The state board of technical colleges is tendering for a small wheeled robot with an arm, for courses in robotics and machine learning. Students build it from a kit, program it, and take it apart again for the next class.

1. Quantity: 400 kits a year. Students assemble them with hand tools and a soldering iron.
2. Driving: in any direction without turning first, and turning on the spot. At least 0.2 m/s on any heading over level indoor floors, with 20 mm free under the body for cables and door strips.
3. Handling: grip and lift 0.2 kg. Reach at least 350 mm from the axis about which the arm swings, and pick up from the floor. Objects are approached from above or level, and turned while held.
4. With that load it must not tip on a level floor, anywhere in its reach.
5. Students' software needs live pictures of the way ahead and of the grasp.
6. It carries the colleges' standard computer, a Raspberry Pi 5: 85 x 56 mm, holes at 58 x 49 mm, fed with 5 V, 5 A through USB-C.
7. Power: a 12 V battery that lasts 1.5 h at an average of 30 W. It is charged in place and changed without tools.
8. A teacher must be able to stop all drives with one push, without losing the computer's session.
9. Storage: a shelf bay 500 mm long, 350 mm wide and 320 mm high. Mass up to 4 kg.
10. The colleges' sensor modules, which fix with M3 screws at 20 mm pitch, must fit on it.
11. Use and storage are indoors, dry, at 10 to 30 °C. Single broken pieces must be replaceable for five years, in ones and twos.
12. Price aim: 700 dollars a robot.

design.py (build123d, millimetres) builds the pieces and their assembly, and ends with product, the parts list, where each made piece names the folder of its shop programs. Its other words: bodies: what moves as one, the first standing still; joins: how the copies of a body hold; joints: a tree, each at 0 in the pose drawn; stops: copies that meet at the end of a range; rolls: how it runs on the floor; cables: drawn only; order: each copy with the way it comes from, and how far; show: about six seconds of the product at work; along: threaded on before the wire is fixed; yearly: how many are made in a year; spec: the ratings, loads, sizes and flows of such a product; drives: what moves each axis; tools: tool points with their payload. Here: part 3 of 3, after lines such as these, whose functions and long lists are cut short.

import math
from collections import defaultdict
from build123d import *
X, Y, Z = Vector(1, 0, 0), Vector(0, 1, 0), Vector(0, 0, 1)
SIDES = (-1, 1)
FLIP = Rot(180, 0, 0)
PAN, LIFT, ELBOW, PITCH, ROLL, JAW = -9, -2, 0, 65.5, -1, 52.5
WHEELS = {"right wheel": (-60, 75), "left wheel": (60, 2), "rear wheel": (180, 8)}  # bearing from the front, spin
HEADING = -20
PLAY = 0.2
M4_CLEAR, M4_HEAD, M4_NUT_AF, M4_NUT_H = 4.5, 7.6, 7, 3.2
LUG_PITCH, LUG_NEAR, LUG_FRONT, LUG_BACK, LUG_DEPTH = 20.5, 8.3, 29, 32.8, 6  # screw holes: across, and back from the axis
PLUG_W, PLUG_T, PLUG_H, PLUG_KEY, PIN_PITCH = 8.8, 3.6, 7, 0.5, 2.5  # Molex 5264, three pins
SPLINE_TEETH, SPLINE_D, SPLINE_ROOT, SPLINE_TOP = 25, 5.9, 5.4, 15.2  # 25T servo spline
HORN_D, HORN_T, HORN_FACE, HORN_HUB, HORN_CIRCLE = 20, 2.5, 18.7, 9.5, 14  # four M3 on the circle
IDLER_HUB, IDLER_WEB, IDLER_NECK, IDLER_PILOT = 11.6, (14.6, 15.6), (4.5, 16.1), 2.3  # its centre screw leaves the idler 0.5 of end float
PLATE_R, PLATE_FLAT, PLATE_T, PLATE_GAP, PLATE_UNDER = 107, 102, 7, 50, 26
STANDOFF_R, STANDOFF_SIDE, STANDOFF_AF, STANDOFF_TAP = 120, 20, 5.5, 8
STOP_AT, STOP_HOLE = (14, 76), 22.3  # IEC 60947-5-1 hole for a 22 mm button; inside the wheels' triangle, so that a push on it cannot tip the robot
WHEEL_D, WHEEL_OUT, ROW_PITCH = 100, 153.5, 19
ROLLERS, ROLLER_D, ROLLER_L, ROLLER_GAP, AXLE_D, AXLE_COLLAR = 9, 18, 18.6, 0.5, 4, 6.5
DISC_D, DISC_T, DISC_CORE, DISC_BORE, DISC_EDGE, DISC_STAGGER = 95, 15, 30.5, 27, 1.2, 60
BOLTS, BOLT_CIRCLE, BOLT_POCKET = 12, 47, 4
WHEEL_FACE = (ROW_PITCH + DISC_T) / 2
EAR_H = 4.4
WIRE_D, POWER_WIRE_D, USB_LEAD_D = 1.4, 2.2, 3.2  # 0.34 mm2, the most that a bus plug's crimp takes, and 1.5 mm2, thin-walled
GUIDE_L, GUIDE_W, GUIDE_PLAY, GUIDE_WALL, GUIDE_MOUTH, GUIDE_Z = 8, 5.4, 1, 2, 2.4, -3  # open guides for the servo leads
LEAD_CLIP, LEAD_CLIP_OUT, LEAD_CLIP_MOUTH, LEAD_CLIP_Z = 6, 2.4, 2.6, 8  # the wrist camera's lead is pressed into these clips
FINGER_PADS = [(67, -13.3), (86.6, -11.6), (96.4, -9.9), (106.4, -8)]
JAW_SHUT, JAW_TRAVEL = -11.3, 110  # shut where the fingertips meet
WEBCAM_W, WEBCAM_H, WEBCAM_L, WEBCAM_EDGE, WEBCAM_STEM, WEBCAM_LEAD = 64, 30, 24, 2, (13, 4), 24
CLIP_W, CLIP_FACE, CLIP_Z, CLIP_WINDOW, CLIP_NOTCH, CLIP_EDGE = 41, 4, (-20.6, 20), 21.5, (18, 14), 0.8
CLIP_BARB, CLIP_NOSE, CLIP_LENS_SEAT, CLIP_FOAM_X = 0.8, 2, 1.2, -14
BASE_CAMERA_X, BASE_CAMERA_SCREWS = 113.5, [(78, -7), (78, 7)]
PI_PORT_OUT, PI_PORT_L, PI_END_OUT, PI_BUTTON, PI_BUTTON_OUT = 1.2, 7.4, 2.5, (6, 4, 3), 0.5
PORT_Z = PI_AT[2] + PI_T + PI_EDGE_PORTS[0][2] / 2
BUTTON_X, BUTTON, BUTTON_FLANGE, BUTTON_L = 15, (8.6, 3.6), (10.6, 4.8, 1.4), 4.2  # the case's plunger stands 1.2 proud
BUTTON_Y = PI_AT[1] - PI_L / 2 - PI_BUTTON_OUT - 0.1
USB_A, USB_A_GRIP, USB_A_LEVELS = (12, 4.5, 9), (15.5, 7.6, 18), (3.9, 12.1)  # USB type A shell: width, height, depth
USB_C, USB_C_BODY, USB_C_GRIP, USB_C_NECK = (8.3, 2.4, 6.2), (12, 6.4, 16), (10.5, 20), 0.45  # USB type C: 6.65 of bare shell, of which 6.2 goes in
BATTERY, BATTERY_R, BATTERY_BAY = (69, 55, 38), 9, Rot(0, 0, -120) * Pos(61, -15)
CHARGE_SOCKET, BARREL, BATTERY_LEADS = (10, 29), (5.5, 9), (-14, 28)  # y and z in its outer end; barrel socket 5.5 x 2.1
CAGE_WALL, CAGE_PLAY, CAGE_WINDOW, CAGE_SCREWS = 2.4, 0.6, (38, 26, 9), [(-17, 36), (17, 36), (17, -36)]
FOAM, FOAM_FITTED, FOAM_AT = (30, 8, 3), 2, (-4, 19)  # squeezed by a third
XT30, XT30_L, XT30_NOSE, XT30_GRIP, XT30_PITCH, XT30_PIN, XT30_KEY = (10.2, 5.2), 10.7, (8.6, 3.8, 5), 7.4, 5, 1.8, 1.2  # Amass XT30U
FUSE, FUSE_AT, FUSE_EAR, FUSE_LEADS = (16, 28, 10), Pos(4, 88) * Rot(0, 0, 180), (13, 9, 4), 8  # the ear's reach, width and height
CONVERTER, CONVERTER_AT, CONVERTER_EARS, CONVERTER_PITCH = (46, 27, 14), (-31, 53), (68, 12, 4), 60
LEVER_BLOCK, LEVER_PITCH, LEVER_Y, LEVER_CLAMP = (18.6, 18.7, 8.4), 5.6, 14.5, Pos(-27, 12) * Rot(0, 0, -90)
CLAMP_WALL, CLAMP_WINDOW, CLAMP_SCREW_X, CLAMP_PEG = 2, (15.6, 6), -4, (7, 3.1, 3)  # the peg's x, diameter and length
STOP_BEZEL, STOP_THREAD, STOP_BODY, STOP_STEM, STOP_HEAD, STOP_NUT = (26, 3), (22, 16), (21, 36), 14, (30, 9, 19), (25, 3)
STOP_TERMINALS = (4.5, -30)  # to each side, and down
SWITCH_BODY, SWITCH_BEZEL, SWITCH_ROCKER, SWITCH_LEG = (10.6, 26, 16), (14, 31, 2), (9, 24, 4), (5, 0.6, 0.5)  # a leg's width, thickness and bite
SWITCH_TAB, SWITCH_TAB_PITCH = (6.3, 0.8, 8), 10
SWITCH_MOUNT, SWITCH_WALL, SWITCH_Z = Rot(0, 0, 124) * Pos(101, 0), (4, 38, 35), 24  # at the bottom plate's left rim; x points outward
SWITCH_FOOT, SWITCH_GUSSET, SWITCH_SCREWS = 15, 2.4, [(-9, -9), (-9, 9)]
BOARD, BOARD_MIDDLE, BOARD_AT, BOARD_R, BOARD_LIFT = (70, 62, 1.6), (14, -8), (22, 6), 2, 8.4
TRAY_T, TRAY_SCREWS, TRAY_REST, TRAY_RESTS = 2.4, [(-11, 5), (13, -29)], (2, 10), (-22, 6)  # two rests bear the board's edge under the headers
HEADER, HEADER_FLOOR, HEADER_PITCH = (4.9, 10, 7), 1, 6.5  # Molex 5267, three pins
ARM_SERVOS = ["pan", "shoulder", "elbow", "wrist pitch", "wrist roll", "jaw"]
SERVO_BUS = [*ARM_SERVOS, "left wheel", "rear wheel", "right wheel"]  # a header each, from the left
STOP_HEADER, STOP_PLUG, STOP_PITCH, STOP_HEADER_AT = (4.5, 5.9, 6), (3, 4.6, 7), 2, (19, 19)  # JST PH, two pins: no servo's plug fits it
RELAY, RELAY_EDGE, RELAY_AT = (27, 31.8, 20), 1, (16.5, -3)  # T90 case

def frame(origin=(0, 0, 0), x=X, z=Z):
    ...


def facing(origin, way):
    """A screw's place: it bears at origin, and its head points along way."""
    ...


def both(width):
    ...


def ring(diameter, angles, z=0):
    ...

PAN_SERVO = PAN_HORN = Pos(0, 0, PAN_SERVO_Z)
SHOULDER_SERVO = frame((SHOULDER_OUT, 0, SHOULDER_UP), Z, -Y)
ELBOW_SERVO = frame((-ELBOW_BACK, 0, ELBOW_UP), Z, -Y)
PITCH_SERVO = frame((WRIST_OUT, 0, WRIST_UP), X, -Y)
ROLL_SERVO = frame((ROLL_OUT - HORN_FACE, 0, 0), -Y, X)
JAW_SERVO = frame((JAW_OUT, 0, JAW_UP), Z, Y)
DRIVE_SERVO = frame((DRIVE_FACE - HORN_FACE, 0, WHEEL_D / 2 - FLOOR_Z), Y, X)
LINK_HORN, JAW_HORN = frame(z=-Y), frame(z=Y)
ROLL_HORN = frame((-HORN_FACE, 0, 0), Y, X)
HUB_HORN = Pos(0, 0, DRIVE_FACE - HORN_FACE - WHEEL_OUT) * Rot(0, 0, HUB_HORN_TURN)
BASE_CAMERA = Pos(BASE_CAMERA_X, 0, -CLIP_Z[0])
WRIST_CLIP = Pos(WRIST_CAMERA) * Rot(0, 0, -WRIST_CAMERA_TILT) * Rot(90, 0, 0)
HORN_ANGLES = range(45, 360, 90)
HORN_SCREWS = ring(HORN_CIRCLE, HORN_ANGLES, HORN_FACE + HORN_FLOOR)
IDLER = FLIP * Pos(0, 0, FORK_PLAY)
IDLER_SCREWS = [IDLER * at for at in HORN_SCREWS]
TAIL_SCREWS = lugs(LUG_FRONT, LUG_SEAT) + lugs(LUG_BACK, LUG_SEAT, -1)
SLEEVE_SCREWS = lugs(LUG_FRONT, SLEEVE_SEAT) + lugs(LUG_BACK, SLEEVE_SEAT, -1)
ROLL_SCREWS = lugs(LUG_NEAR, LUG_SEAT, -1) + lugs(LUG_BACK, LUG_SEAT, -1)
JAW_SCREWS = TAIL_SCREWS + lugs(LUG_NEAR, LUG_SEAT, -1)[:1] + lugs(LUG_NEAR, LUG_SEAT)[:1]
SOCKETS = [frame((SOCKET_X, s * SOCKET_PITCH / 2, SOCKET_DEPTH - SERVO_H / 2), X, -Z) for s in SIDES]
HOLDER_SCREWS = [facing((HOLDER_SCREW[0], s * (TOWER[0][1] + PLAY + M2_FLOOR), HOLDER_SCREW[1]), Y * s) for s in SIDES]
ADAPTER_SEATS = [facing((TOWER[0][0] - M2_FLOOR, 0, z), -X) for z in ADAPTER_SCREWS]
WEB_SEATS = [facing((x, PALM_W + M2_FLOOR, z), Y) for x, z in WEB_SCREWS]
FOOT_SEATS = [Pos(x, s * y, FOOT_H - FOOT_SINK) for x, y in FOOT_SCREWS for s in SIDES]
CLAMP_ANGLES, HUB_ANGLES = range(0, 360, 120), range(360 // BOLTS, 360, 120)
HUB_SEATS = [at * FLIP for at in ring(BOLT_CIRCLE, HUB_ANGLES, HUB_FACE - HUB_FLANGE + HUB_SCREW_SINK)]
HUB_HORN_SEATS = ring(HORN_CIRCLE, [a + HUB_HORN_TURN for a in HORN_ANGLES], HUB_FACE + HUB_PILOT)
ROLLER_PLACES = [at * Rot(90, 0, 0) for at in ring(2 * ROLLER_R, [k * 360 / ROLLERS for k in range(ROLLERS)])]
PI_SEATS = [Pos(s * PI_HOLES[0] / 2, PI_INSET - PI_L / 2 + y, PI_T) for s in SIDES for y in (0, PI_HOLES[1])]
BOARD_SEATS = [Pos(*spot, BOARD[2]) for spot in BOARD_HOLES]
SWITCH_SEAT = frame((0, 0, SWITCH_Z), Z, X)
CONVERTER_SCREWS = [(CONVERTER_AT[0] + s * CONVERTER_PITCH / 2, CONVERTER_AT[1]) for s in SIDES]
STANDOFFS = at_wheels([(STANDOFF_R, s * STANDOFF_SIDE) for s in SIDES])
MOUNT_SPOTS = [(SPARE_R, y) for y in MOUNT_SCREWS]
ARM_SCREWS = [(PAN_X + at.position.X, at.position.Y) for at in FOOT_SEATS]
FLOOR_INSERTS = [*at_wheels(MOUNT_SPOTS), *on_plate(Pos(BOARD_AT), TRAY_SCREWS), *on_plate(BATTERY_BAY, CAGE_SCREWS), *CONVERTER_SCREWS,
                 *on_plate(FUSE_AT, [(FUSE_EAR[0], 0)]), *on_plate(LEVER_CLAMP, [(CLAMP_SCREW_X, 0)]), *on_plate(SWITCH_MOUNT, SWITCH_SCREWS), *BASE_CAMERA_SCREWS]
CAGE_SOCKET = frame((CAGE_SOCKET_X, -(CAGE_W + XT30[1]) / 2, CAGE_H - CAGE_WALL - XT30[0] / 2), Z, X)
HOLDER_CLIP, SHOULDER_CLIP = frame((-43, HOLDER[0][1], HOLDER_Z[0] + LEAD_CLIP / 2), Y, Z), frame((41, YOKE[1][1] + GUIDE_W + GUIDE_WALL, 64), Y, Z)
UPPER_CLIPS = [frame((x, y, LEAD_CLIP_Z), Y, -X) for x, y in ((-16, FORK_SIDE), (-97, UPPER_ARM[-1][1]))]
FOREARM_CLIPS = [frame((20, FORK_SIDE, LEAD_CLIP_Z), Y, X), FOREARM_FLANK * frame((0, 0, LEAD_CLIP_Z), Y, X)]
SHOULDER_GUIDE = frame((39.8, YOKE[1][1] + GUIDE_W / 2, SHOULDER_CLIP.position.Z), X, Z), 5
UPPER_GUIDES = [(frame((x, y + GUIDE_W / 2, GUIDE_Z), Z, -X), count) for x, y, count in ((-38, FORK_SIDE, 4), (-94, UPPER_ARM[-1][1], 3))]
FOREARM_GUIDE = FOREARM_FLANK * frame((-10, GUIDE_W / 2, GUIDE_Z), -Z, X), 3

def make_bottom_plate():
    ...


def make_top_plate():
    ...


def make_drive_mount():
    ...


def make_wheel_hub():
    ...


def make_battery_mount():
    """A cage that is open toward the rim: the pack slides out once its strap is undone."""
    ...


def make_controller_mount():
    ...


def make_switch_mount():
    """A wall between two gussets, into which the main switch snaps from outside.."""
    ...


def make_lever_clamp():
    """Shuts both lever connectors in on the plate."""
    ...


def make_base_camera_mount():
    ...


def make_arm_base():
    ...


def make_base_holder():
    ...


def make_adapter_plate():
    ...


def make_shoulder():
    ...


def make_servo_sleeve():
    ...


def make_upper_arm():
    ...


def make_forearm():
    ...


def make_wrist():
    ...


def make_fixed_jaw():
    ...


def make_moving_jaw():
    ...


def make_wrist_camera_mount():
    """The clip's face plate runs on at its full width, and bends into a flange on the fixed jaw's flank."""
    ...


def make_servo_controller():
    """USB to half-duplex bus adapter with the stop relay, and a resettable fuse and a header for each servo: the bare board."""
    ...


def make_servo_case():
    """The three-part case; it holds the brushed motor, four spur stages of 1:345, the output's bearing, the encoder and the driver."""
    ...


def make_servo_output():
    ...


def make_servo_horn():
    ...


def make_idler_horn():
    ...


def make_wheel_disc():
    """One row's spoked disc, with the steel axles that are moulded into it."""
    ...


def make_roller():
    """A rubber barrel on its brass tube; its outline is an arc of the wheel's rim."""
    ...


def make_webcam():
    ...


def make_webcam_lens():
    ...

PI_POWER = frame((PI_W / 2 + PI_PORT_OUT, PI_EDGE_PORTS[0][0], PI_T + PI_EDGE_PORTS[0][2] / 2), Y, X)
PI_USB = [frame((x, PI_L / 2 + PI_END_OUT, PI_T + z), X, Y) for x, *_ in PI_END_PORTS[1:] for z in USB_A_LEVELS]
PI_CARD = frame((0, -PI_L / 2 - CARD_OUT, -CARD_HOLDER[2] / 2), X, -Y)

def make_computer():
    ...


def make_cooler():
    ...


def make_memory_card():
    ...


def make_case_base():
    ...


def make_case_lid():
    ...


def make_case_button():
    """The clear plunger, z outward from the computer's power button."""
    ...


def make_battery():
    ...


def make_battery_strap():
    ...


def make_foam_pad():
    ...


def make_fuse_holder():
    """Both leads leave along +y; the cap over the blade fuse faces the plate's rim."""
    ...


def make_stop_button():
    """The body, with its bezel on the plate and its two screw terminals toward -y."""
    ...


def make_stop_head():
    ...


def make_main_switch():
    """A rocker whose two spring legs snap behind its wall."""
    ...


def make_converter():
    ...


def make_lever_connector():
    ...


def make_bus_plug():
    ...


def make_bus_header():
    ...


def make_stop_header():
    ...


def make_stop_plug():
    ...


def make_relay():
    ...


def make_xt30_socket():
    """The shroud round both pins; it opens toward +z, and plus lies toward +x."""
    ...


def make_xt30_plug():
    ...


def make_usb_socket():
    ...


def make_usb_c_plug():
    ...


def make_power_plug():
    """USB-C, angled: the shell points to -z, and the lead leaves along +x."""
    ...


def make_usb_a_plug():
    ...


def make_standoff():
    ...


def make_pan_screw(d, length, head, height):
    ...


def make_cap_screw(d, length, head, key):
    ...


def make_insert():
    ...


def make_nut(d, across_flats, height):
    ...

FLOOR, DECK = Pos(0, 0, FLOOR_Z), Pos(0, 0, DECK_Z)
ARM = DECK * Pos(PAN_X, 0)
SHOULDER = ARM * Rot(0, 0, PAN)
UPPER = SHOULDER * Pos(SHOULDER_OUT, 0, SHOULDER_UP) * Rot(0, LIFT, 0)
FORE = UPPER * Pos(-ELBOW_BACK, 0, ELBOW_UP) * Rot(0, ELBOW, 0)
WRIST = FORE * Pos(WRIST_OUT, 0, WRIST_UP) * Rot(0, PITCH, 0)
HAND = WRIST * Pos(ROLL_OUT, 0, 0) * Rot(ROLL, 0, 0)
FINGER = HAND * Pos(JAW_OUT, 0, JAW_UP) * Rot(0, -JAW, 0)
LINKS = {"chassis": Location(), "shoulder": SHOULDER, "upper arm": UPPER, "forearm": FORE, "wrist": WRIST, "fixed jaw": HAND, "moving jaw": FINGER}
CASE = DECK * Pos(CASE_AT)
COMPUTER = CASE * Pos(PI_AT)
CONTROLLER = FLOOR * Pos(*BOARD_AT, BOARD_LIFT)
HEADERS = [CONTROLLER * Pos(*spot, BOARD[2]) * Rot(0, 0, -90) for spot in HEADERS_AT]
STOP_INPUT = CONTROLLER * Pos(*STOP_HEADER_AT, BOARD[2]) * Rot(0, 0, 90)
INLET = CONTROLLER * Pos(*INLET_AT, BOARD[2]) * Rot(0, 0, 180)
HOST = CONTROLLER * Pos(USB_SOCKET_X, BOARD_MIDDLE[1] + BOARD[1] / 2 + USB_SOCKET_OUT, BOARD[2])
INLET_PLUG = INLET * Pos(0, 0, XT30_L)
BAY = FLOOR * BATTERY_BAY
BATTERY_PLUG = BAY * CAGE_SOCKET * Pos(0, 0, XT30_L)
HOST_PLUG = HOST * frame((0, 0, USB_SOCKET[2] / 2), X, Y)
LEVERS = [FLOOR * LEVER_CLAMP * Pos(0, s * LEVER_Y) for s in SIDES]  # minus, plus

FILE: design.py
STOP, SWITCH = DECK * Pos(STOP_AT), FLOOR * SWITCH_MOUNT * SWITCH_SEAT


def point(at, spot=(0, 0, 0)):
    return (at * Pos(spot)).position


def direction(at, way=Z):
    return point(at, way) - at.position


# Every copy is entered with its body and its step of the assembly

places, bodies = defaultdict(list), defaultdict(list)
joints, joins, drives, sockets, tyres = [], [], [], {}, {}


def copy(piece, body, at):
    places[piece].append(at)
    bodies[body].append(f"{piece}-{len(places[piece])}")
    return bodies[body][-1]


def last(piece):
    return f"{piece}-{len(places[piece])}"


def step(names, way, travel):
    return [{"put": names, "from": way, "travel": travel}]


def put(piece, body, at, way=Z, travel=40):
    return step([copy(piece, body, at)], direction(at, way), travel)


def fasten(piece, body, at, seats, travel=25, way=Z):
    """One step for each side from which these screws, nuts or plugs go in."""
    sides = defaultdict(list)
    for seat in seats:
        sides[tuple(round(v, 6) + 0 for v in direction(at * seat, way))].append(copy(piece, body, at * seat))
    return [s for side, names in sides.items() for s in step(names, side, travel)]


def group(name, steps, way, travel):
    return [{"group": name, "steps": steps}, *step([f"@{name}"], way, travel)]


def hinge(name, on, moves, at, axis, **travel):
    joints.append({"name": name, "type": "hinge", "on": on, "moves": moves, "at": at.position, "axis": direction(at, axis), **travel})


def servo(joint, on, moves, at, horn, way=X, idler=True, socket=SOCKETS[1]):
    """A servo, built aside with its horns and the plug of its lead, and slid into its pocket. Its other socket stays empty."""
    unit = [copy("Servo case", on, at), copy("Servo output", moves, horn)]
    steps = [{"put": unit}, *put("Servo horn", moves, horn), *put("Horn screw, thread lock", moves, horn * Pos(0, 0, HORN_FACE - HORN_T))]
    joins.append([last("Servo horn"), unit[1], "press"])
    if idler:
        steps += put("Idler horn", moves, horn * IDLER) + put("Idler screw", on, at * FLIP * Pos(0, 0, IDLER_NECK[1]))
    steps += put("Bus plug", on, at * socket)
    joins.append([last("Bus plug"), unit[0], "press"])
    sockets[joint] = on, at * socket * Pos(0, 0, PLUG_H)
    drives.append({"joint": joint, "by": unit, "rated": 1.0, "peak": 2.9, "speed": 270, "brake": False})
    return group(f"{joint} servo", steps, direction(at, way), 60)


def inserts(at, spots, plate_copy):
    """Melted into a plate from above, so that every mount is screwed down from one side with no loose nut."""
    steps = fasten("Insert M3", "chassis", at, [Pos(spot) for spot in spots], 10)
    joins.extend([name, plate_copy, "press"] for name in steps[0]["put"])
    return steps


def bolts(at, spots, seat_z=EAR_H):
    return fasten("Chassis screw, nylon patch", "chassis", at, [Pos(*spot, seat_z) for spot in spots], 50)


def webcam(body, at, mount, mount_at):
    """It is pushed into its clip from behind; the pad keeps it up against the arms and their barbs."""
    steps = [{"put": [copy(mount, body, mount_at)]}]
    pad = copy("Foam pad", body, at * Pos(CLIP_FOAM_X, 0, -WEBCAM_H / 2 - FOAM_FITTED) * Rot(0, 0, 90) * FLIP)
    steps += [{"put": [pad], "path": [direction(at) * 6, direction(at, -X) * 40]}]
    steps += step([copy("Webcam", body, at), copy("Webcam lens", body, at)], direction(at, -X), 50)
    joins.extend([[pad, last(mount), "glue"], [last("Webcam"), last(mount), "snap"]])
    return steps


def drive_module(name, bearing, spin):
    """A servo in its mount, screwed to the bottom plate."""
    at = FLOOR * Rot(0, 0, bearing)
    wheel = wheel_place(bearing, spin)
    steps = [{"put": [copy("Drive mount", "chassis", at)]}]
    steps += servo(name, "chassis", name, at * DRIVE_SERVO, wheel * HUB_HORN, idler=False, socket=SOCKETS[name != "right wheel"])
    steps += fasten("Tapping screw", "chassis", at * DRIVE_SERVO, TAIL_SCREWS)
    hinge(name, "chassis", name, wheel, Z)
    return group(f"{name} drive", steps, Z, 50) + bolts(at, MOUNT_SPOTS)


def wheel_place(bearing, spin):
    return Rot(0, 0, bearing) * frame((WHEEL_OUT, 0, WHEEL_D / 2), Y, X) * Rot(0, 0, spin)


def omni_wheel(name, bearing, spin):
    """A wheel, screwed to its hub and then, through its bore, to the horn."""
    at, steps, tyres[name] = wheel_place(bearing, spin), [], []
    for row in (at, at * Rot(0, 0, DISC_STAGGER) * FLIP):
        disc = row * Pos(0, 0, ROW_PITCH / 2)
        for place in ROLLER_PLACES:
            roller = f"{name} roller {len(tyres[name]) + 1}"
            tyres[name].append(copy("Omni wheel roller", roller, disc * place))
            hinge(roller, name, roller, disc * place, Z)
        steps += step([copy("Omni wheel disc", name, disc), *tyres[name][-ROLLERS:]], direction(row), 30)
    pocket = WHEEL_FACE - BOLT_POCKET
    nuts = [seat * Rot(0, 0, 30) for seat in ring(BOLT_CIRCLE, [*CLAMP_ANGLES, *HUB_ANGLES], pocket)]
    steps += fasten("Nut M4", name, at, nuts, 10)
    steps += fasten("Wheel screw, thread lock", name, at, [seat * FLIP for seat in ring(BOLT_CIRCLE, CLAMP_ANGLES, -pocket)], 40)
    steps += put("Wheel hub", name, at, -Z) + fasten("Hub screw, thread lock", name, at, HUB_SEATS, 45)
    return group(name, steps, direction(at), 40) + fasten("Hub horn screw, thread lock", name, at, HUB_HORN_SEATS, 60)

def fork(piece, body, at, horn, way, screws=HORN_SCREWS + IDLER_SCREWS):
    return put(piece, body, at, way, 50) + fasten("Horn screw, thread lock", body, at * horn, screws)


def sleeve(body, at):
    return put("Servo sleeve", body, at, X, 70) + fasten("Long tapping screw", body, at, SLEEVE_SCREWS)


def arm_foot():
    steps = [{"put": [copy("Arm base", "chassis", ARM)]}]
    steps += servo("pan", "chassis", "shoulder", ARM * PAN_SERVO, SHOULDER * PAN_HORN)
    steps += fasten("Tapping screw", "chassis", ARM * PAN_SERVO, TAIL_SCREWS, 45)
    steps += put("Base servo holder", "chassis", ARM, X, 80) + fasten("Long tapping screw", "chassis", ARM, HOLDER_SCREWS)
    steps += put("Adapter plate", "chassis", ARM, -X) + fasten("Long tapping screw", "chassis", ARM, ADAPTER_SEATS)
    steps += put("Shoulder", "shoulder", SHOULDER, X, 50)
    return steps + fasten("Horn screw, thread lock", "shoulder", SHOULDER * PAN_HORN, HORN_SCREWS + IDLER_SCREWS, 35)


def arm():
    steps = group("arm foot", arm_foot(), Z, 30)
    steps += [{"put": [copy("Arm screw, nylon patch", "chassis", ARM * seat)], "path": [(0, 0, 22), (0, 2 * seat.position.Y, 0)]} for seat in FOOT_SEATS]
    steps += servo("shoulder", "shoulder", "upper arm", SHOULDER * SHOULDER_SERVO, UPPER * LINK_HORN) + sleeve("shoulder", SHOULDER * SHOULDER_SERVO)
    steps += fork("Upper arm", "upper arm", UPPER, LINK_HORN, Z)
    steps += servo("elbow", "upper arm", "forearm", UPPER * ELBOW_SERVO, FORE * LINK_HORN, socket=SOCKETS[0])
    steps += fasten("Tapping screw", "upper arm", UPPER * ELBOW_SERVO, TAIL_SCREWS)
    steps += fork("Forearm", "forearm", FORE, LINK_HORN, Z)
    steps += servo("wrist pitch", "forearm", "wrist", FORE * PITCH_SERVO, WRIST * LINK_HORN)
    steps += sleeve("forearm", FORE * PITCH_SERVO)
    # The gripper is built on the wrist piece, and goes on as one
    hand = [{"put": [copy("Wrist", "wrist", WRIST)]}]
    hand += servo("wrist roll", "wrist", "fixed jaw", WRIST * ROLL_SERVO, HAND * ROLL_HORN, Z, idler=False)
    hand += fasten("Tapping screw", "wrist", WRIST * ROLL_SERVO, ROLL_SCREWS, 45)
    hand += put("Fixed jaw", "fixed jaw", HAND, X) + fasten("Horn screw, thread lock", "fixed jaw", HAND * ROLL_HORN, HORN_SCREWS, 50)
    hand += servo("jaw", "fixed jaw", "moving jaw", HAND * JAW_SERVO, FINGER * JAW_HORN)
    hand += fasten("Tapping screw", "fixed jaw", HAND * JAW_SERVO, JAW_SCREWS)
    hand += fork("Moving jaw", "moving jaw", FINGER, JAW_HORN, X)
    steps += group("gripper", hand, direction(WRIST, X), 60) + fasten("Horn screw, thread lock", "wrist", WRIST * LINK_HORN, HORN_SCREWS + IDLER_SCREWS)
    steps += group("wrist camera", webcam("fixed jaw", HAND * WRIST_CLIP, "Wrist camera mount", HAND * WRIST_CLIP), direction(HAND, Y), 40)
    steps += fasten("Tapping screw", "fixed jaw", HAND, WEB_SEATS)
    # Folded, the gripper hangs close before the shoulder: the elbow opens before the other joints make their whole travel
    hinge("pan", "chassis", "shoulder", SHOULDER * PAN_HORN, Z, range=[-110 - PAN, 110 - PAN], after={"elbow": 45})
    hinge("shoulder", "shoulder", "upper arm", UPPER, Y, range=[-8 - LIFT, 192 - LIFT], after={"elbow": 170, "wrist pitch": -PITCH})
    hinge("elbow", "upper arm", "forearm", FORE, -Y, range=[ELBOW, 180 + ELBOW])
    hinge("wrist pitch", "forearm", "wrist", WRIST, Y, range=[-100 - PITCH, 100 - PITCH], after={"elbow": 90})
    hinge("wrist roll", "wrist", "fixed jaw", HAND, X, range=[-160 - ROLL, 160 - ROLL], after={"elbow": 90})
    hinge("jaw", "fixed jaw", "moving jaw", FINGER, -Y, range=[JAW_SHUT - JAW, JAW_SHUT + JAW_TRAVEL - JAW])
    return steps


def plug_in(piece, at, into, travel=20):
    steps = put(piece, "chassis", at, Z, travel)
    joins.append([last(piece), into, "press"])
    return steps


def controller():
    steps = [{"put": [copy("Servo controller", "chassis", CONTROLLER)]}]
    parts = [("USB socket", HOST), ("Stop header", STOP_INPUT), ("Supply socket", INLET), ("Stop relay", CONTROLLER * Pos(*RELAY_AT, BOARD[2]))]
    for piece, at in [*[("Bus header", at) for at in HEADERS], *parts]:
        steps += put(piece, "chassis", at)
        joins.append([last(piece), "Servo controller-1", "solder"])
    return steps


def bus_plugs(servos):
    """The controller's ends of these servos' leads."""
    return [s for k in map(SERVO_BUS.index, servos) for s in plug_in("Bus plug", HEADERS[k] * Pos(0, 0, HEADER_FLOOR), f"Bus header-{k + 1}")]


def battery_cage():
    """The cage with its pads and the socket for the pack's plug."""
    cage = [{"put": [copy("Battery mount", "chassis", BAY)]}]
    for s in SIDES:
        cage += put("Foam pad", "chassis", BAY * Pos(FOAM_AT[0], s * FOAM_AT[1], BATTERY[2] + FOAM_FITTED), -Z, 50)
        joins.append([last("Foam pad"), "Battery mount-1", "glue"])
    cage += put("Battery socket", "chassis", BAY * CAGE_SOCKET)
    joins.append(["Battery socket-1", "Battery mount-1", "glue"])
    return group("battery cage", cage, Z, 50) + bolts(BAY, CAGE_SCREWS)


def battery():
    """The pack goes in last, from the rim, as it does at every change."""
    steps = put("Battery", "chassis", BAY, X, 100) + [{"put": [copy("Battery strap", "chassis", BAY)], "in_place": "tied"}]
    joins.append(["Battery strap-1", "Battery mount-1", "tie"])
    return steps + plug_in("Supply plug", BATTERY_PLUG, "Battery socket-1", 15)


def lower_deck():
    steps = [{"put": [copy("Bottom plate", "chassis", Pos(0, 0, PLATE_UNDER))]}, *inserts(FLOOR, FLOOR_INSERTS, "Bottom plate-1")]
    for name, (bearing, spin) in WHEELS.items():
        steps += drive_module(name, bearing, spin)
    steps += put("Controller mount", "chassis", FLOOR * Pos(BOARD_AT)) + bolts(FLOOR * Pos(BOARD_AT), TRAY_SCREWS)
    steps += group("controller", controller(), Z, 30) + fasten("Tapping screw", "chassis", CONTROLLER, BOARD_SEATS)
    steps += bus_plugs(WHEELS)
    steps += plug_in("Supply plug", INLET_PLUG, "Supply socket-1", 12) + plug_in("USB-C plug", HOST_PLUG, "USB socket-1", 8)
    steps += battery_cage()
    steps += put("Fuse holder", "chassis", FLOOR * FUSE_AT) + bolts(FLOOR * FUSE_AT, [(FUSE_EAR[0], 0)], FUSE_EAR[2])
    steps += put("Converter", "chassis", FLOOR * Pos(CONVERTER_AT)) + bolts(FLOOR, CONVERTER_SCREWS, CONVERTER_EARS[2])
    steps += fasten("Lever connector", "chassis", Location(), LEVERS)
    steps += put("Lever clamp", "chassis", FLOOR * LEVER_CLAMP) + bolts(FLOOR * LEVER_CLAMP, [(CLAMP_SCREW_X, 0)])
    steps += put("Switch mount", "chassis", FLOOR * SWITCH_MOUNT) + bolts(FLOOR * SWITCH_MOUNT, SWITCH_SCREWS) + put("Main switch", "chassis", SWITCH)
    joins.append(["Main switch-1", "Switch mount-1", "snap"])
    steps += group("base camera", webcam("chassis", FLOOR * BASE_CAMERA, "Base camera mount", FLOOR), Z, 30) + bolts(FLOOR, BASE_CAMERA_SCREWS)
    steps += fasten("Standoff", "chassis", FLOOR, [Pos(spot) * Rot(0, 0, 30) for spot in STANDOFFS])
    return steps + fasten("Chassis screw, nylon patch", "chassis", FLOOR, [Pos(*spot, -PLATE_T) * FLIP for spot in STANDOFFS])


def stop_button():
    steps = step([copy("Stop button", "chassis", STOP), copy("Stop button head", "chassis", STOP)], Z, 45)
    return steps + put("Stop button nut", "chassis", STOP * Pos(0, 0, -PLATE_T) * FLIP)


def computer():
    """Four screws through the board and the case's posts hold both on the deck; the card goes in with the lid shut."""
    steps = put("Computer case", "chassis", CASE) + put("Computer case button", "chassis", CASE * frame((BUTTON_X, BUTTON_Y, PORT_Z), X, -Y), -Z, 8)
    steps += [{"put": [copy("Computer", "chassis", COMPUTER), copy("Computer cooler", "chassis", COMPUTER)], "path": [-X * (PI_PORT_OUT + PLAY), Z * 40]}]
    steps += fasten("Computer screw", "chassis", COMPUTER, PI_SEATS, 45)
    steps += put("Computer case lid", "chassis", CASE)
    joins.append(["Computer case lid-1", "Computer case-1", "snap"])
    return steps + plug_in("Memory card", COMPUTER * PI_CARD, "Computer-1")


def upper_deck():
    steps = [{"put": [copy("Top plate", "chassis", DECK * Pos(0, 0, -PLATE_T))]}, *inserts(DECK, ARM_SCREWS, "Top plate-1")]
    return steps + computer() + arm() + stop_button()


def close_decks():
    """The upper deck's leads are plugged into the controller while the deck is held above it; the computer's rise through the cable hole and go in last."""
    steps = bus_plugs(ARM_SERVOS) + plug_in("Stop plug", STOP_INPUT * Pos(0, 0, HEADER_FLOOR), "Stop header-1")
    steps += group("upper deck", upper_deck(), Z, 40) + fasten("Chassis screw, nylon patch", "chassis", DECK, [Pos(spot) for spot in STANDOFFS])
    steps += plug_in("Power plug", COMPUTER * PI_POWER, "Computer-1", 12)
    for socket in PI_USB[:3]:
        steps += plug_in("USB-A plug", COMPUTER * socket, "Computer-1")
    return steps


order = lower_deck() + close_decks()
for wheel_name, wheel_pose in WHEELS.items():
    order += omni_wheel(wheel_name, *wheel_pose)
order += battery()


# Cables: each runs from a port (a body, and a place whose z points along the lead) over points in the links' own coordinates to a port


def clipped(clip):
    """The places at which the wrist camera's lead enters and leaves one of its clips."""
    return [clip * FLIP * Pos(LEAD_CLIP_OUT, 0, z) for z in both(LEAD_CLIP)]


# The six arm leads rise from their headers, gather into a stack and share one way, on which each leaves at its servo
LOOM_BEND, LOOM_START = (58, 68), ("chassis", frame((38, 8, 73), -Y, -X))  # the bend's x and z
# Each stretch: its way, the link and the place at which it ends, and the number of leads that leave there
LOOM = [
    # Spare length for lifting the upper deck, then through the top plate into the tunnel of the arm base
    ([("chassis", (13, 3, 73), (-2, 6, 70), (-15, 24, 65), (-10, 50, 71), (-3, 56, 94), (-7, 40, 113), (-11, 15, 116), (-4, 2, 115))],
     "chassis", frame((13, -2, 115), Y, X), 1),
    # Out of the side window, and in a loop round the pan axis
    ([("chassis", (29, 10, 115), (32, 23, 115), (40, 47, 117), (66, 61, 119)), ("shoulder", (21, 51, 32), (37, 30, 44))], "shoulder", SHOULDER_GUIDE[0], 1),
    # A service loop beside the shoulder, along the upper arm, and a loop beside the elbow
    ([("shoulder", (42, 31, 79), (43, 36, 96)), ("upper arm", (16, 46, 1), (1, 48, 10), (-23, 37, -1))], "upper arm", UPPER_GUIDES[0][0], 1),
    ([("upper arm", (-62, 33, 1), (-77, 29, -1))], "upper arm", UPPER_GUIDES[1][0], 0),
    ([("upper arm", (-117, 28, -2), (-136, 41, 13)), ("forearm", (-11, 47, 5), (18, 40, 3))], "forearm", FOREARM_GUIDE[0], 3),
]
# From the loom, or from the controller, to each servo
BUS_ROUTES = {
    "pan": [("chassis", (38, -5, 113), (53, 1, 112))],
    "shoulder": [("shoulder", (30, 33, 82), (27, 30, 96))],
    # Under the upper arm
    "elbow": [("upper arm", (-58, 33, -12), (-78, 27, -13), (-111, 15, -14), (-119, 30, -13), (-114, 44, -4), (-108, 41, 9))],
    "wrist pitch": [("forearm", (71, 30, 1), (99, 35, 6), (113, 30, 9))],
    # A loop over the wrist
    "wrist roll": [("forearm", (75, 31, -3), (105, 38, 5), (123, 35, 16), (137, 27, 26), (139, 13, 31), (141, 3, 32), (145, -9, 27), (148, -18, 11), (149, -13, -2)),
        ("wrist", (17, -4, 5), (16, 11, -2))],
    # Spare length for the roll hangs beside the forearm; then between the wrist's lug and ear, and down the gripper's right side
    "jaw": [("forearm", (67, 35, -9), (69, 55, -25), (73, 64, -58), (96, 63, -58), (104, 58, -24), (115, 39, -8)), ("wrist", (12, 31, -3), (10, 26, 13), (7, 18, 22),
        (10, 4, 28), (31, -16, 24), (52, -32, 14), (66, -38, 10)), ("fixed jaw", (21, -36, 6), (27, -30, 5))],
    # Between the plates
    "left wheel": [("chassis", (68, -8, 66), (68, 11, 72), (57, 25, 67), (44, 35, 58))],
    "rear wheel": [("chassis", (54, -19, 67), (27, -11, 71), (-8, 3, 63), (-36, 12, 57))],
    "right wheel": [("chassis", (62, -36, 59), (58, -45, 49), (44, -40, 39), (24, -41, 41), (15, -50, 44))],
}
# With a bight over the left drive, for lifting the upper deck
STOP_ROUTE = [("chassis", (44, 29, 69), (58, 43, 77), (64, 61, 75), (51, 73, 73), (37, 66, 72), (32, 52, 71), (23, 45, 67), (15, 53, 62))]
FIVE_VOLT_ROUTE = [("chassis", (6, 52, 49), (8, 52, 67), (-5, 46, 85), (-13, 38, 93), (-20, 23, 99), (-23, 6, 101))]
USB_ROUTES = [
    # Servo controller
    [("chassis", (10, 59, 51), (2, 63, 67), (-6, 62, 81), (-13, 63, 91), (-23, 68, 99), (-35, 75, 103), (-54, 75, 103))],
    # Wrist camera: a free arch over the gripper and a bight beside the forearm, 305 mm in all for the wrist's pitch and roll; then from clip to clip
    # down the arm with a service loop at the elbow, the shoulder and the pan axis. The spare length lies coiled beside the computer
    [("fixed jaw", (19, 80, 23)), ("wrist", (57, 82, 30), (34, 71, 37)), ("forearm", (147, 43, 23), (109, 15, 28), (93, 38, 20), (95, 71, 12), (87, 76, 3),
     (78, 69, -3), (74, 32, 5), *clipped(FOREARM_CLIPS[1]), (40, 33, 8), *clipped(FOREARM_CLIPS[0]), (1, 40, 11), (-16, 53, 8)), ("upper arm", (-135, 54, 19),
     (-127, 41, 7), (-111, 27, 7), *clipped(UPPER_CLIPS[1]), (-74, 28, 8), (-49, 34, 8), *clipped(UPPER_CLIPS[0]), (9, 42, 12), (23, 53, 2)),
     ("shoulder", (54, 52, 101), (43, 36, 80), *clipped(SHOULDER_CLIP), (37, 38, 47), (20, 58, 41), (0, 67, 46)), ("chassis", (55, 65, 150), (40, 50, 156),
     (33, 32, 150), *clipped(ARM * HOLDER_CLIP), (27, 28, 118), (12, 31, 109), (2, 22, 101), (5, -20, 93), (9, -47, 93), (-3, -55, 93), (-16, -48, 93),
     (-18, -21, 93), (-16, 2, 93), (-4, 8, 97), (7, 0, 101), (7, -21, 100), (7, -43, 101), (-5, -50, 100), (-18, -42, 96), (-13, -9, 95), (-14, 20, 100),
     (-21, 50, 107), (-36, 74, 113), (-53, 75, 112))],
    # Base camera
    [("chassis", (74, -26, 56), (54, -31, 66), (30, -28, 73), (1, -9, 75), (-13, 17, 76), (-15, 38, 81), (-16, 54, 89), (-20, 63, 93), (-38, 79, 97), (-58, 84, 100),
     (-72, 78, 102))],
]


def course(start, way, end):
    """Body, point and heading at each place of a cable's run. A port or a clip sets the heading; at a free point it lies between those to the neighbours."""
    between = [(body, LINKS[body] * spot if isinstance(spot, Location) else point(LINKS[body], spot)) for body, *run in way for spot in run]
    marks = [start, *between, (end[0], end[1] * FLIP)]
    spots = [at.position if isinstance(at, Location) else at for _, at in marks]
    chords = [(b - a).normalized() for a, b in zip(spots, spots[1:])]
    return [(body, spots[k], direction(at) if isinstance(at, Location) else (chords[k - 1] + chords[k]).normalized()) for k, (body, at) in enumerate(marks)]


def cable(d, colour, start, way, end):
    return {"d": d, "finish": f"{colour} plastic", "through": course(start, way, end)}


def flat_course(start, way, end):
    """The run of a flat lead, with the direction across it at each place: it twists evenly from the start's y to the end's."""
    run, across = course(start, way, end), [direction(start[1], Y)]
    for _, _, heading in run[1:]:
        across.append((across[-1] - heading * across[-1].dot(heading)).normalized())
    goal = direction(end[1], Y)
    twist = math.degrees(math.atan2(across[-1].cross(goal).dot(run[-1][2]), across[-1].dot(goal)))
    return [(*place, a.rotate(Axis((0, 0, 0), place[2]), twist * k / (len(run) - 1))) for k, (place, a) in enumerate(zip(run, across))]


def flat_lead(run, colours, first, last):
    """Wires side by side, which spread to these pitches at their two ends."""
    pitches = [first, *[WIRE_D] * (len(run) - 2), last]
    return [{"d": WIRE_D, "finish": f"{colour} plastic",
             "through": [(body, spot + across * (pitch * (k - (len(colours) - 1) / 2)), heading) for (body, spot, heading, across), pitch in zip(run, pitches)]}
            for k, colour in enumerate(colours)]


def port(at, spot, way, body="chassis"):
    return body, at * facing(spot, way)


def port_on(place, way):
    """A place of a flat run, as the port of the stretch before it (-1) or after it (1)."""
    body, spot, heading, across = place
    return body, frame(spot, across.cross(heading * way), heading * way)


def loom():
    """Each arm lead's run in the stack, from the place where all six gather to the guide at which it leaves."""
    runs, inside, start = defaultdict(list), ARM_SERVOS, LOOM_START
    for way, body, guide, leaving in LOOM:
        at = LINKS[body] * guide
        span = flat_course(start, way, (body, at * Pos(0, 0, -GUIDE_L / 2) * Rot(0, 180, 0)))
        span.append((body, point(at, (0, 0, GUIDE_L / 2)), *span[-1][2:]))
        for k, name in enumerate(inside):
            layer = (k - (len(inside) - 1) / 2) * WIRE_D
            runs[name] += [(on, spot + across.cross(heading) * layer, heading, across) for on, spot, heading, across in span[1 if runs[name] else 0:]]
        inside, start = inside[leaving:], port_on(span[-1], 1)
    return runs


def servo_bus():
    """Ground, 12 V and data from a header of the controller to each servo."""
    shared, wires = loom(), []
    for name, at in zip(SERVO_BUS, HEADERS):
        start, run = ("chassis", at * Pos(0, 0, HEADER_FLOOR + PLUG_H)), []
        if name in shared:
            bend = (LOOM_BEND[0], (2 * at.position.Y + shared[name][0][1].Y) / 3, LOOM_BEND[1])
            run = flat_course(start, [("chassis", bend)], port_on(shared[name][0], -1))[:-1] + shared[name][:-1]
            start = port_on(shared[name][-1], 1)
        wires += flat_lead(run + flat_course(start, BUS_ROUTES[name], sockets[name]), ("black", "red", "white"), PIN_PITCH, PIN_PITCH)
    return wires


def stop_lead():
    """The twin lead that carries the relay's coil current through the stop button."""
    plug = "chassis", STOP_INPUT * Pos(0, 0, HEADER_FLOOR + STOP_PLUG[2])
    terminals = "chassis", STOP * frame((0, -STOP_STEM / 2, STOP_TERMINALS[1]), Z, -Y)
    return flat_lead(flat_course(plug, STOP_ROUTE, terminals), ("red", "red"), STOP_PITCH, 2 * STOP_TERMINALS[0])


def power_leads():
    """Plus runs from the pack through the fuse and the main switch to its lever connector, and on to controller and converter: all on the lower deck."""
    converter = FLOOR * Pos(CONVERTER_AT)
    # Each pair is minus and plus, or in and out
    pack = [port(BAY, (BATTERY[0] / 2, BATTERY_LEADS[0], BATTERY_LEADS[1] + s * XT30_PITCH / 2), X) for s in SIDES]
    pack_plug, inlet = ([port(plug, (s * XT30_PITCH / 2, 0, XT30_GRIP), Z) for s in SIDES] for plug in (BATTERY_PLUG, INLET_PLUG))
    socket = [port(BAY * CAGE_SOCKET, (s * XT30_PITCH / 2, 0, 0), -Z) for s in SIDES]
    fuse = [port(FLOOR * FUSE_AT, (-s * FUSE_LEADS / 2, FUSE[1] / 2, FUSE[2] / 2), Y) for s in SIDES]
    switch = [port(SWITCH, (0, -s * SWITCH_TAB_PITCH / 2, -SWITCH_BODY[2] - SWITCH_TAB[2]), -Z) for s in SIDES]
    feed = [port(converter, (-CONVERTER[0] / 2, s * CONVERTER[1] / 6, 10), -X) for s in SIDES]
    minus, plus = ([port(at, (-LEVER_BLOCK[0] / 2, n * LEVER_PITCH, 3.5), -X) for n in (-1, 0, 1)] for at in LEVERS)
    runs = [
        ("black", pack[0], [(-85, -74, 61), (-93, -64, 65)], pack_plug[0]),
        ("red", pack[1], [(-85, -74, 66), (-93, -64, 70)], pack_plug[1]),
        ("black", socket[0], [(-60, 1, 68), (-55, 23, 66), (-51, 34, 56), (-48, 33, 43)], minus[0]),
        ("red", socket[1], [(-53, 1, 70), (-31, 25, 65), (-12, 43, 54), (-2, 60, 42)], fuse[0]),
        ("red", fuse[1], [(5, 62, 41), (-1, 56, 46), (-11, 53, 52), (-28, 57, 56)], switch[0]),
        ("red", switch[1], [(-36, 48, 55), (-25, 37, 47), (-20, 30, 40)], plus[0]),
        ("red", plus[2], [(-6, 36, 44), (0, 42, 62), (12, 37, 75), (24, 29, 73)], inlet[1]),
        ("black", minus[2], [(-32, 32, 41), (-23, 35, 51), (0, 30, 72), (18, 27, 76), (29, 26, 71)], inlet[0]),
        ("black", minus[1], [(-42, 36, 44), (-50, 41, 61), (-67, 42, 61), (-69, 46, 48)], feed[0]),
        ("red", plus[1], [(-18, 33, 39), (-32, 38, 48), (-52, 38, 57), (-66, 46, 53), (-65, 54, 46)], feed[1]),
    ]
    pi = port(COMPUTER * PI_POWER, (USB_C_GRIP[1], 0, USB_C_NECK + USB_C_GRIP[0] / 2), X)
    leads = [cable(POWER_WIRE_D, colour, start, [("chassis", *way)], end) for colour, start, way, end in runs]
    return [*leads, cable(USB_LEAD_D, "black", port(converter, (CONVERTER[0] / 2, 0, 10), X), FIVE_VOLT_ROUTE, pi)]


def usb_leads():
    back = -CLIP_FACE - WEBCAM_L
    devices = [port(HOST_PLUG, (0, 0, USB_C_BODY[2]), Z),
               port(HAND * WRIST_CLIP, (back, WEBCAM_LEAD, 0), -X, "fixed jaw"),
               port(FLOOR * BASE_CAMERA, (back, -WEBCAM_LEAD, 0), -X)]
    return [cable(USB_LEAD_D, "black", device, way, port(COMPUTER * at, (0, 0, USB_A_GRIP[2]), Z)) for device, way, at in zip(devices, USB_ROUTES, PI_USB)]


if __name__ == "__main__":
    def all_of(piece, shape):
        return [at * shape for at in places[piece]]

    assembly = Compound(children=[
        *all_of("Bottom plate", make_bottom_plate()),  # Bottom plate
        *all_of("Top plate", make_top_plate()),  # Top plate
        *all_of("Drive mount", make_drive_mount()),  # Drive mount
        *all_of("Wheel hub", make_wheel_hub()),  # Wheel hub
        *all_of("Battery mount", make_battery_mount()),  # Battery mount
        *all_of("Controller mount", make_controller_mount()),  # Controller mount
        *all_of("Lever clamp", make_lever_clamp()),  # Lever clamp
        *all_of("Switch mount", make_switch_mount()),  # Switch mount
        *all_of("Base camera mount", make_base_camera_mount()),  # Base camera mount
        *all_of("Arm base", make_arm_base()),  # Arm base
        *all_of("Base servo holder", make_base_holder()),  # Base servo holder
        *all_of("Adapter plate", make_adapter_plate()),  # Adapter plate
        *all_of("Shoulder", make_shoulder()),  # Shoulder
        *all_of("Servo sleeve", make_servo_sleeve()),  # Servo sleeve
        *all_of("Upper arm", make_upper_arm()),  # Upper arm
        *all_of("Forearm", make_forearm()),  # Forearm
        *all_of("Wrist", make_wrist()),  # Wrist
        *all_of("Fixed jaw", make_fixed_jaw()),  # Fixed jaw
        *all_of("Moving jaw", make_moving_jaw()),  # Moving jaw
        *all_of("Wrist camera mount", make_wrist_camera_mount()),  # Wrist camera mount
        *all_of("Servo controller", make_servo_controller()),  # Servo controller
        *all_of("Servo case", make_servo_case()),  # Servo case
        *all_of("Servo output", make_servo_output()),  # Servo output
        *all_of("Servo horn", make_servo_horn()),  # Servo horn
        *all_of("Idler horn", make_idler_horn()),  # Idler horn
        *all_of("Omni wheel disc", make_wheel_disc()),  # Omni wheel disc
        *all_of("Omni wheel roller", make_roller()),  # Omni wheel roller
        *all_of("Webcam", make_webcam()),  # Webcam
        *all_of("Webcam lens", make_webcam_lens()),  # Webcam lens
        *all_of("Computer", make_computer()),  # Computer
        *all_of("Computer cooler", make_cooler()),  # Computer cooler
        *all_of("Memory card", make_memory_card()),  # Memory card
        *all_of("Computer case", make_case_base()),  # Computer case
        *all_of("Computer case lid", make_case_lid()),  # Computer case lid
        *all_of("Computer case button", make_case_button()),  # Computer case button
        *all_of("Battery", make_battery()),  # Battery
        *all_of("Battery strap", make_battery_strap()),  # Battery strap
        *all_of("Foam pad", make_foam_pad()),  # Foam pad
        *all_of("Fuse holder", make_fuse_holder()),  # Fuse holder
        *all_of("Main switch", make_main_switch()),  # Main switch
        *all_of("Stop button", make_stop_button()),  # Stop button
        *all_of("Stop button head", make_stop_head()),  # Stop button head
        *all_of("Stop button nut", make_nut(STOP_THREAD[0], *STOP_NUT)),  # Stop button nut
        *all_of("Converter", make_converter()),  # Converter
        *all_of("Lever connector", make_lever_connector()),  # Lever connector
        *all_of("Bus plug", make_bus_plug()),  # Bus plug
        *all_of("Bus header", make_bus_header()),  # Bus header
        *all_of("Stop plug", make_stop_plug()),  # Stop plug
        *all_of("Stop header", make_stop_header()),  # Stop header
        *all_of("Stop relay", make_relay()),  # Stop relay
        *all_of("Battery socket", make_xt30_socket()),  # Battery socket
        *all_of("Supply socket", make_xt30_socket()),  # Supply socket
        *all_of("Supply plug", make_xt30_plug()),  # Supply plug
        *all_of("USB socket", make_usb_socket()),  # USB socket
        *all_of("USB-C plug", make_usb_c_plug()),  # USB-C plug
        *all_of("Power plug", make_power_plug()),  # Power plug
        *all_of("USB-A plug", make_usb_a_plug()),  # USB-A plug
        *all_of("Standoff", make_standoff()),  # Standoff
        *all_of("Horn screw, thread lock", make_pan_screw(3, 6, 5.6, 2.4)),  # Horn screw, thread lock
        *all_of("Tapping screw", make_pan_screw(2, 6, 3.8, 1.66)),  # Tapping screw
        *all_of("Long tapping screw", make_pan_screw(2, 10, 3.8, 1.66)),  # Long tapping screw
        *all_of("Computer screw", make_pan_screw(2.2, 16, 4.2, 1.8)),  # Computer screw
        *all_of("Idler screw", make_pan_screw(2.9, 6.5, 5.5, 2.4)),  # Idler screw
        *all_of("Chassis screw, nylon patch", make_cap_screw(3, 10, 5.5, 2.5)),  # Chassis screw, nylon patch
        *all_of("Arm screw, nylon patch", make_cap_screw(3, 20, 5.5, 2.5)),  # Arm screw, nylon patch
        *all_of("Hub horn screw, thread lock", make_cap_screw(3, 25, 5.5, 2.5)),  # Hub horn screw, thread lock
        *all_of("Wheel screw, thread lock", make_cap_screw(4, 30, 7, 3)),  # Wheel screw, thread lock
        *all_of("Hub screw, thread lock", make_cap_screw(4, 35, 7, 3)),  # Hub screw, thread lock
        *all_of("Insert M3", make_insert()),  # Insert M3
        *all_of("Nut M4", make_nut(4, M4_NUT_AF, M4_NUT_H)),  # Nut M4
    ])


def printed(folder, finish):
    return {"folder": folder, "material": "PLA", "finish": finish}


def bought(name, material, finish, grams, threads=()):
    return {"bought": name, "material": material, "finish": finish, "grams": grams, **({"threads": threads} if threads else {})}


def tapped(d, pitch, mouths, depth):
    return [{"male": False, "d": d, "pitch": pitch, "from": at.position, "to": point(at, (0, 0, -depth))} for at in mouths]


RED, WHITE, BLACK = "#b3121f plastic", "#f1f1ee plastic", "#1c1c1e plastic"
STS3215 = "Feetech STS3215 bus servo 12 V, 2.9 N m stall, gearbox 1:345, absolute magnetic encoder"
OMNI_WHEEL = "omni wheel 100 mm, double row, 18 rollers"
WEBCAM = "USB webcam 5 V 1 W"
RASPBERRY_PI = "Raspberry Pi 5 computer with active cooler fan, 5 V 8 W"
HORN_THREADS = tapped(3, 0.5, ring(HORN_CIRCLE, HORN_ANGLES, HORN_FACE), HORN_T)
STOP_BUTTON = "emergency stop button 22 mm, latching mushroom head, one opening contact, 24 V 10 A"
STOP_THREADS = [{"male": True, "d": STOP_THREAD[0], "pitch": 1, "from": (0, 0, 0), "to": (0, 0, -STOP_THREAD[1])}]

STANDOFF_THREADS = tapped(3, 0.5, [FLIP, Pos(0, 0, PLATE_GAP)], STANDOFF_TAP)

product = {
    "name": "LeKiwi mobile manipulator robot on three omni wheels",
    "yearly": 400,
    "pieces": {
        "Bottom plate": {"folder": "bottom_plate", "material": "ABS", "finish": RED},
        "Top plate": {"folder": "top_plate", "material": "ABS", "finish": RED},
        "Drive mount": printed("drive_mount", BLACK),
        "Wheel hub": printed("wheel_hub", BLACK),
        "Battery mount": printed("battery_mount", RED),
        "Controller mount": printed("controller_mount", RED),
        "Lever clamp": printed("lever_clamp", RED),
        "Switch mount": printed("switch_mount", RED),
        "Base camera mount": printed("base_camera_mount", WHITE),
        "Arm base": printed("arm_base", RED),
        "Base servo holder": printed("base_servo_holder", RED),
        "Adapter plate": printed("adapter_plate", RED),
        "Shoulder": printed("shoulder", RED),
        "Servo sleeve": printed("servo_sleeve", RED),
        "Upper arm": printed("upper_arm", RED),
        "Forearm": printed("forearm", RED),
        "Wrist": printed("wrist", RED),
        "Fixed jaw": printed("fixed_jaw", WHITE),
        "Moving jaw": printed("moving_jaw", RED),
        "Wrist camera mount": printed("wrist_camera_mount", WHITE),
        "Servo controller": {"folder": "servo_controller", "material": "FR4", "finish": "black"},
        "Servo case": bought(STS3215, "PA6-GF30", "#29292c plastic", 50),
        "Servo output": bought(STS3215, "steel C45", "steel", 2.2, tapped(3, 0.5, [Pos(0, 0, SPLINE_TOP)], LUG_DEPTH + 1)),
        "Servo horn": bought("servo horn, 25 tooth spline, 4 x M3", "aluminium 6061-T6", "aluminium", 2.2, HORN_THREADS),
        "Idler horn": bought("servo idler horn, 4 x M3", "aluminium 6061-T6", "aluminium", 1.7, HORN_THREADS),
        "Omni wheel disc": bought(OMNI_WHEEL, "PA6", "#5d6163 plastic", 72),
        "Omni wheel roller": bought(OMNI_WHEEL, "rubber NR", "#333436 rubber", 7),
        "Webcam": bought(WEBCAM, "ABS", BLACK, 34),
        "Webcam lens": bought(WEBCAM, "glass", "clear", 0.1),
        "Computer": bought(RASPBERRY_PI, "FR4", "#1f6b3a plastic", 46),
        "Computer cooler": bought(RASPBERRY_PI, "aluminium 6063-T6", "aluminium", 24),
        "Memory card": bought("microSD card", "PC", BLACK, 0.25),
        "Computer case": bought("base of the red and white Raspberry Pi 5 case", "ABS", "#c42a48 plastic", 28),
        "Computer case lid": bought("lid of the red and white Raspberry Pi 5 case", "ABS", WHITE, 22),
        "Computer case button": bought("button plunger of the red and white Raspberry Pi 5 case", "PC", "#b5e61d plastic", 0.2),
        "Battery": bought("lithium-ion battery pack 12 V 5 Ah, 20 A, with protection board, thermistor, XT30 lead and charging socket", "PVC", BLACK, 300),
        "Battery strap": bought("hook-and-loop strap 12 x 300", "fabric", "black", 2),
        "Foam pad": bought("self-adhesive foam pad 30 x 8 x 3", "foam", "black", 0.05),
        "Fuse holder": bought("inline fuse holder with mini blade fuse 15 A", "PVC", BLACK, 6),
        "Main switch": bought("snap-in rocker switch 31 x 14, 12 V 30 A, with 6.3 mm tabs", "PA6", BLACK, 7),
        "Stop button": bought(STOP_BUTTON, "PA6", "#e8c21a plastic", 22, STOP_THREADS),
        "Stop button head": bought(STOP_BUTTON, "PC", "#d01818 plastic", 6),
        "Stop button nut": bought("panel nut M22 x 1", "PA6", BLACK, 1, tapped(STOP_THREAD[0], 1, [Pos(0, 0, STOP_NUT[1])], STOP_NUT[1])),
        "Converter": bought("DC-DC converter 12 V to 5 V 5 A, potted", "ABS", BLACK, 35),
        "Lever connector": bought("Wago 221-413 lever connector, 3 ways, 32 A", "PC", "#e5791e plastic", 3),
        "Bus plug": bought("Molex 5264 plug, 3 pins, 3 A", "PA6", WHITE, 0.3),
        "Bus header": bought("Molex 5267 header, 3 pins, 3 A", "PA6", WHITE, 0.4),
        "Stop plug": bought("JST PHR-2 plug, 2 pins, 2 A", "PA6", WHITE, 0.1),
        "Stop header": bought("JST B2B-PH-K header, 2 pins, 2 A", "PA6", WHITE, 0.2),
        "Stop relay": bought("Rayex L90AS-12W power relay for boards, one closing contact 30 A at 28 V DC, coil 12 V 0.93 W", "PBT-GF30", BLACK, 25),
        "Battery socket": bought("Amass XT30U-M connector, 15 A, 30 A peak", "PA6", BLACK, 0.9),
        "Supply socket": bought("Amass XT30UPB-M connector for boards, 15 A, 30 A peak", "PA6", BLACK, 0.9),
        "Supply plug": bought("Amass XT30U-F plug, 15 A, 30 A peak", "PA6", BLACK, 1),
        "USB socket": bought("USB-C socket, 16 pins, for boards", "stainless steel 304", "steel", 0.5),
        "USB-C plug": bought("USB-C plug of a USB lead", "PVC", BLACK, 3),
        "Power plug": bought("USB-C plug, angled, 5 A", "PVC", BLACK, 4),
        "USB-A plug": bought("USB-A plug of a USB lead", "PVC", BLACK, 6),
        "Standoff": bought("hexagon standoff M3 x 50, female both ends", "brass C360", "brass", 10, STANDOFF_THREADS),
        # Thread lock is a dry patch, which does not attack the printed pieces; it would crack ABS, so screws in the plates have a nylon patch
        "Horn screw, thread lock": {"bought": "ISO7045 M3x6"},
        "Tapping screw": {"bought": "TAPPING 2x6"},  # 1 mm longer than the servo's own, to grip over two diameters
        "Long tapping screw": {"bought": "TAPPING 2x10"},
        "Computer screw": {"bought": "TAPPING 2.2x16"},
        "Idler screw": {"bought": "TAPPING 2.9x6.5"},
        "Chassis screw, nylon patch": {"bought": "ISO4762 M3x10", "finish": "zinc steel"},
        "Arm screw, nylon patch": {"bought": "ISO4762 M3x20", "finish": "blackened steel"},
        "Hub horn screw, thread lock": {"bought": "ISO4762 M3x25"},
        "Wheel screw, thread lock": {"bought": "ISO4762 M4x30", "finish": "zinc steel"},
        "Hub screw, thread lock": {"bought": "ISO4762 M4x35", "finish": "zinc steel"},
        "Insert M3": {"bought": "INSERT M3x6"},
        "Nut M4": {"bought": "ISO4032 M4"},
    },
    "bodies": bodies,
    "joins": joins,
    "joints": joints,
    "stops": [{"joint": "jaw", "at": JAW_SHUT - JAW, "between": ["Moving jaw-1", "Fixed jaw-1"]}],
    "drives": drives,
    # The payload is the arm's. Held out level it asks 2.1 N m of the shoulder and 1.3 of the elbow: under their peak, but only for a short lift.
    # The arm stands over the line between the front wheels, and the pack lies behind as its counterweight. On a level floor the base stands
    # with the empty arm in any pose, and carries the payload to full reach toward either front wheel (pan 55 to 100 degrees to either side).
    # Between them it tips with the loaded arm stretched forward, so the computer has to keep the tool point within this reach of the pan axis:
    # 200 mm with 200 g, 290 mm with 100 g, 380 mm with 50 g. The arm is folded for travel.
    "tools": [{"on": "Fixed jaw-1", "at": point(HAND, (100, 0, FINGER_PADS[-1][1])), "payload_kg": 0.2}],
    "rolls": {"along": direction(Rot(0, 0, HEADING), X), "wheels": [[name, *rollers] for name, rollers in tyres.items()]},
    # Supply rails
    #   12 V, 15 A: battery (20 A), its XT30 plug, 15 A blade fuse, main switch (30 A) and lever connectors (32 A), on wire of 1.5 mm2.
    #   Nine servos at their rated torque and the computer take 9 A. All nine stalled take 24.3 A: switch, plugs, relay and board bear that,
    #   and the pack's protection and the main fuse end it.
    #     controller: second XT30 plug (30 A peak), then
    #       stop loop, 0.08 A: resettable 0.2 A fuse, JST plug, twin lead of 0.2 mm2, the stop button's opening contact, the relay's coil with its diode
    #       drives: the relay's 30 A contact. The button or a broken loop drops it, which cuts all nine servos and leaves the computer running.
    #         Each servo has a resettable fuse (3 A, 16 V), a 3 A header and a lead of 0.34 mm2 to itself, so no contact carries more than one motor.
    #         It holds its own bridge and encoder, takes 0.9 A rated and 2.7 A stalled, answers on the white wire, and cuts out after 2 s of stall.
    #   5 V, 5 A: converter on the lever connectors, USB-C plug, computer and its fan
    #     USB, 0.5 A each: base camera, wrist camera, and the data lead of the servo controller
    #   Every lead between the decks ends in a plug: with the computer's three pulled, the loom and the stop lead let the upper deck rise 80 mm.
    #   There is no brake: without power the arm sinks against its gears. The computer shuts down by the button in its case.
    #   The pack is charged in place, through its own socket at the rim.
    "cables": servo_bus() + stop_lead() + power_leads() + usb_leads(),
    "order": order,
    "show": [
        {"move": {"roll": 120, "pan": -40, "shoulder": 65, "elbow": 60, "wrist pitch": -30}, "seconds": 1.3},
        {"move": {"shoulder": 120, "elbow": 65, "wrist pitch": -35, "wrist roll": 90}, "seconds": 0.9},
        {"move": {"jaw": -40}, "seconds": 0.4},
        {"move": {"shoulder": 45, "elbow": 45, "wrist pitch": -15}, "seconds": 0.8},
        {"move": {"pan": 75, "shoulder": 70, "elbow": 70, "wrist pitch": -25, "wrist roll": 0}, "seconds": 1.2},
        {"move": {"jaw": 20}, "seconds": 0.4},
        {"move": {"roll": 0, "pan": 0, "shoulder": 0, "elbow": 0, "wrist pitch": 0, "jaw": 0}, "seconds": 1.5},
    ],
    "spec": {"grams": 3300, "volts": 12, "watts": 30, "run_hours": 1.5},
}
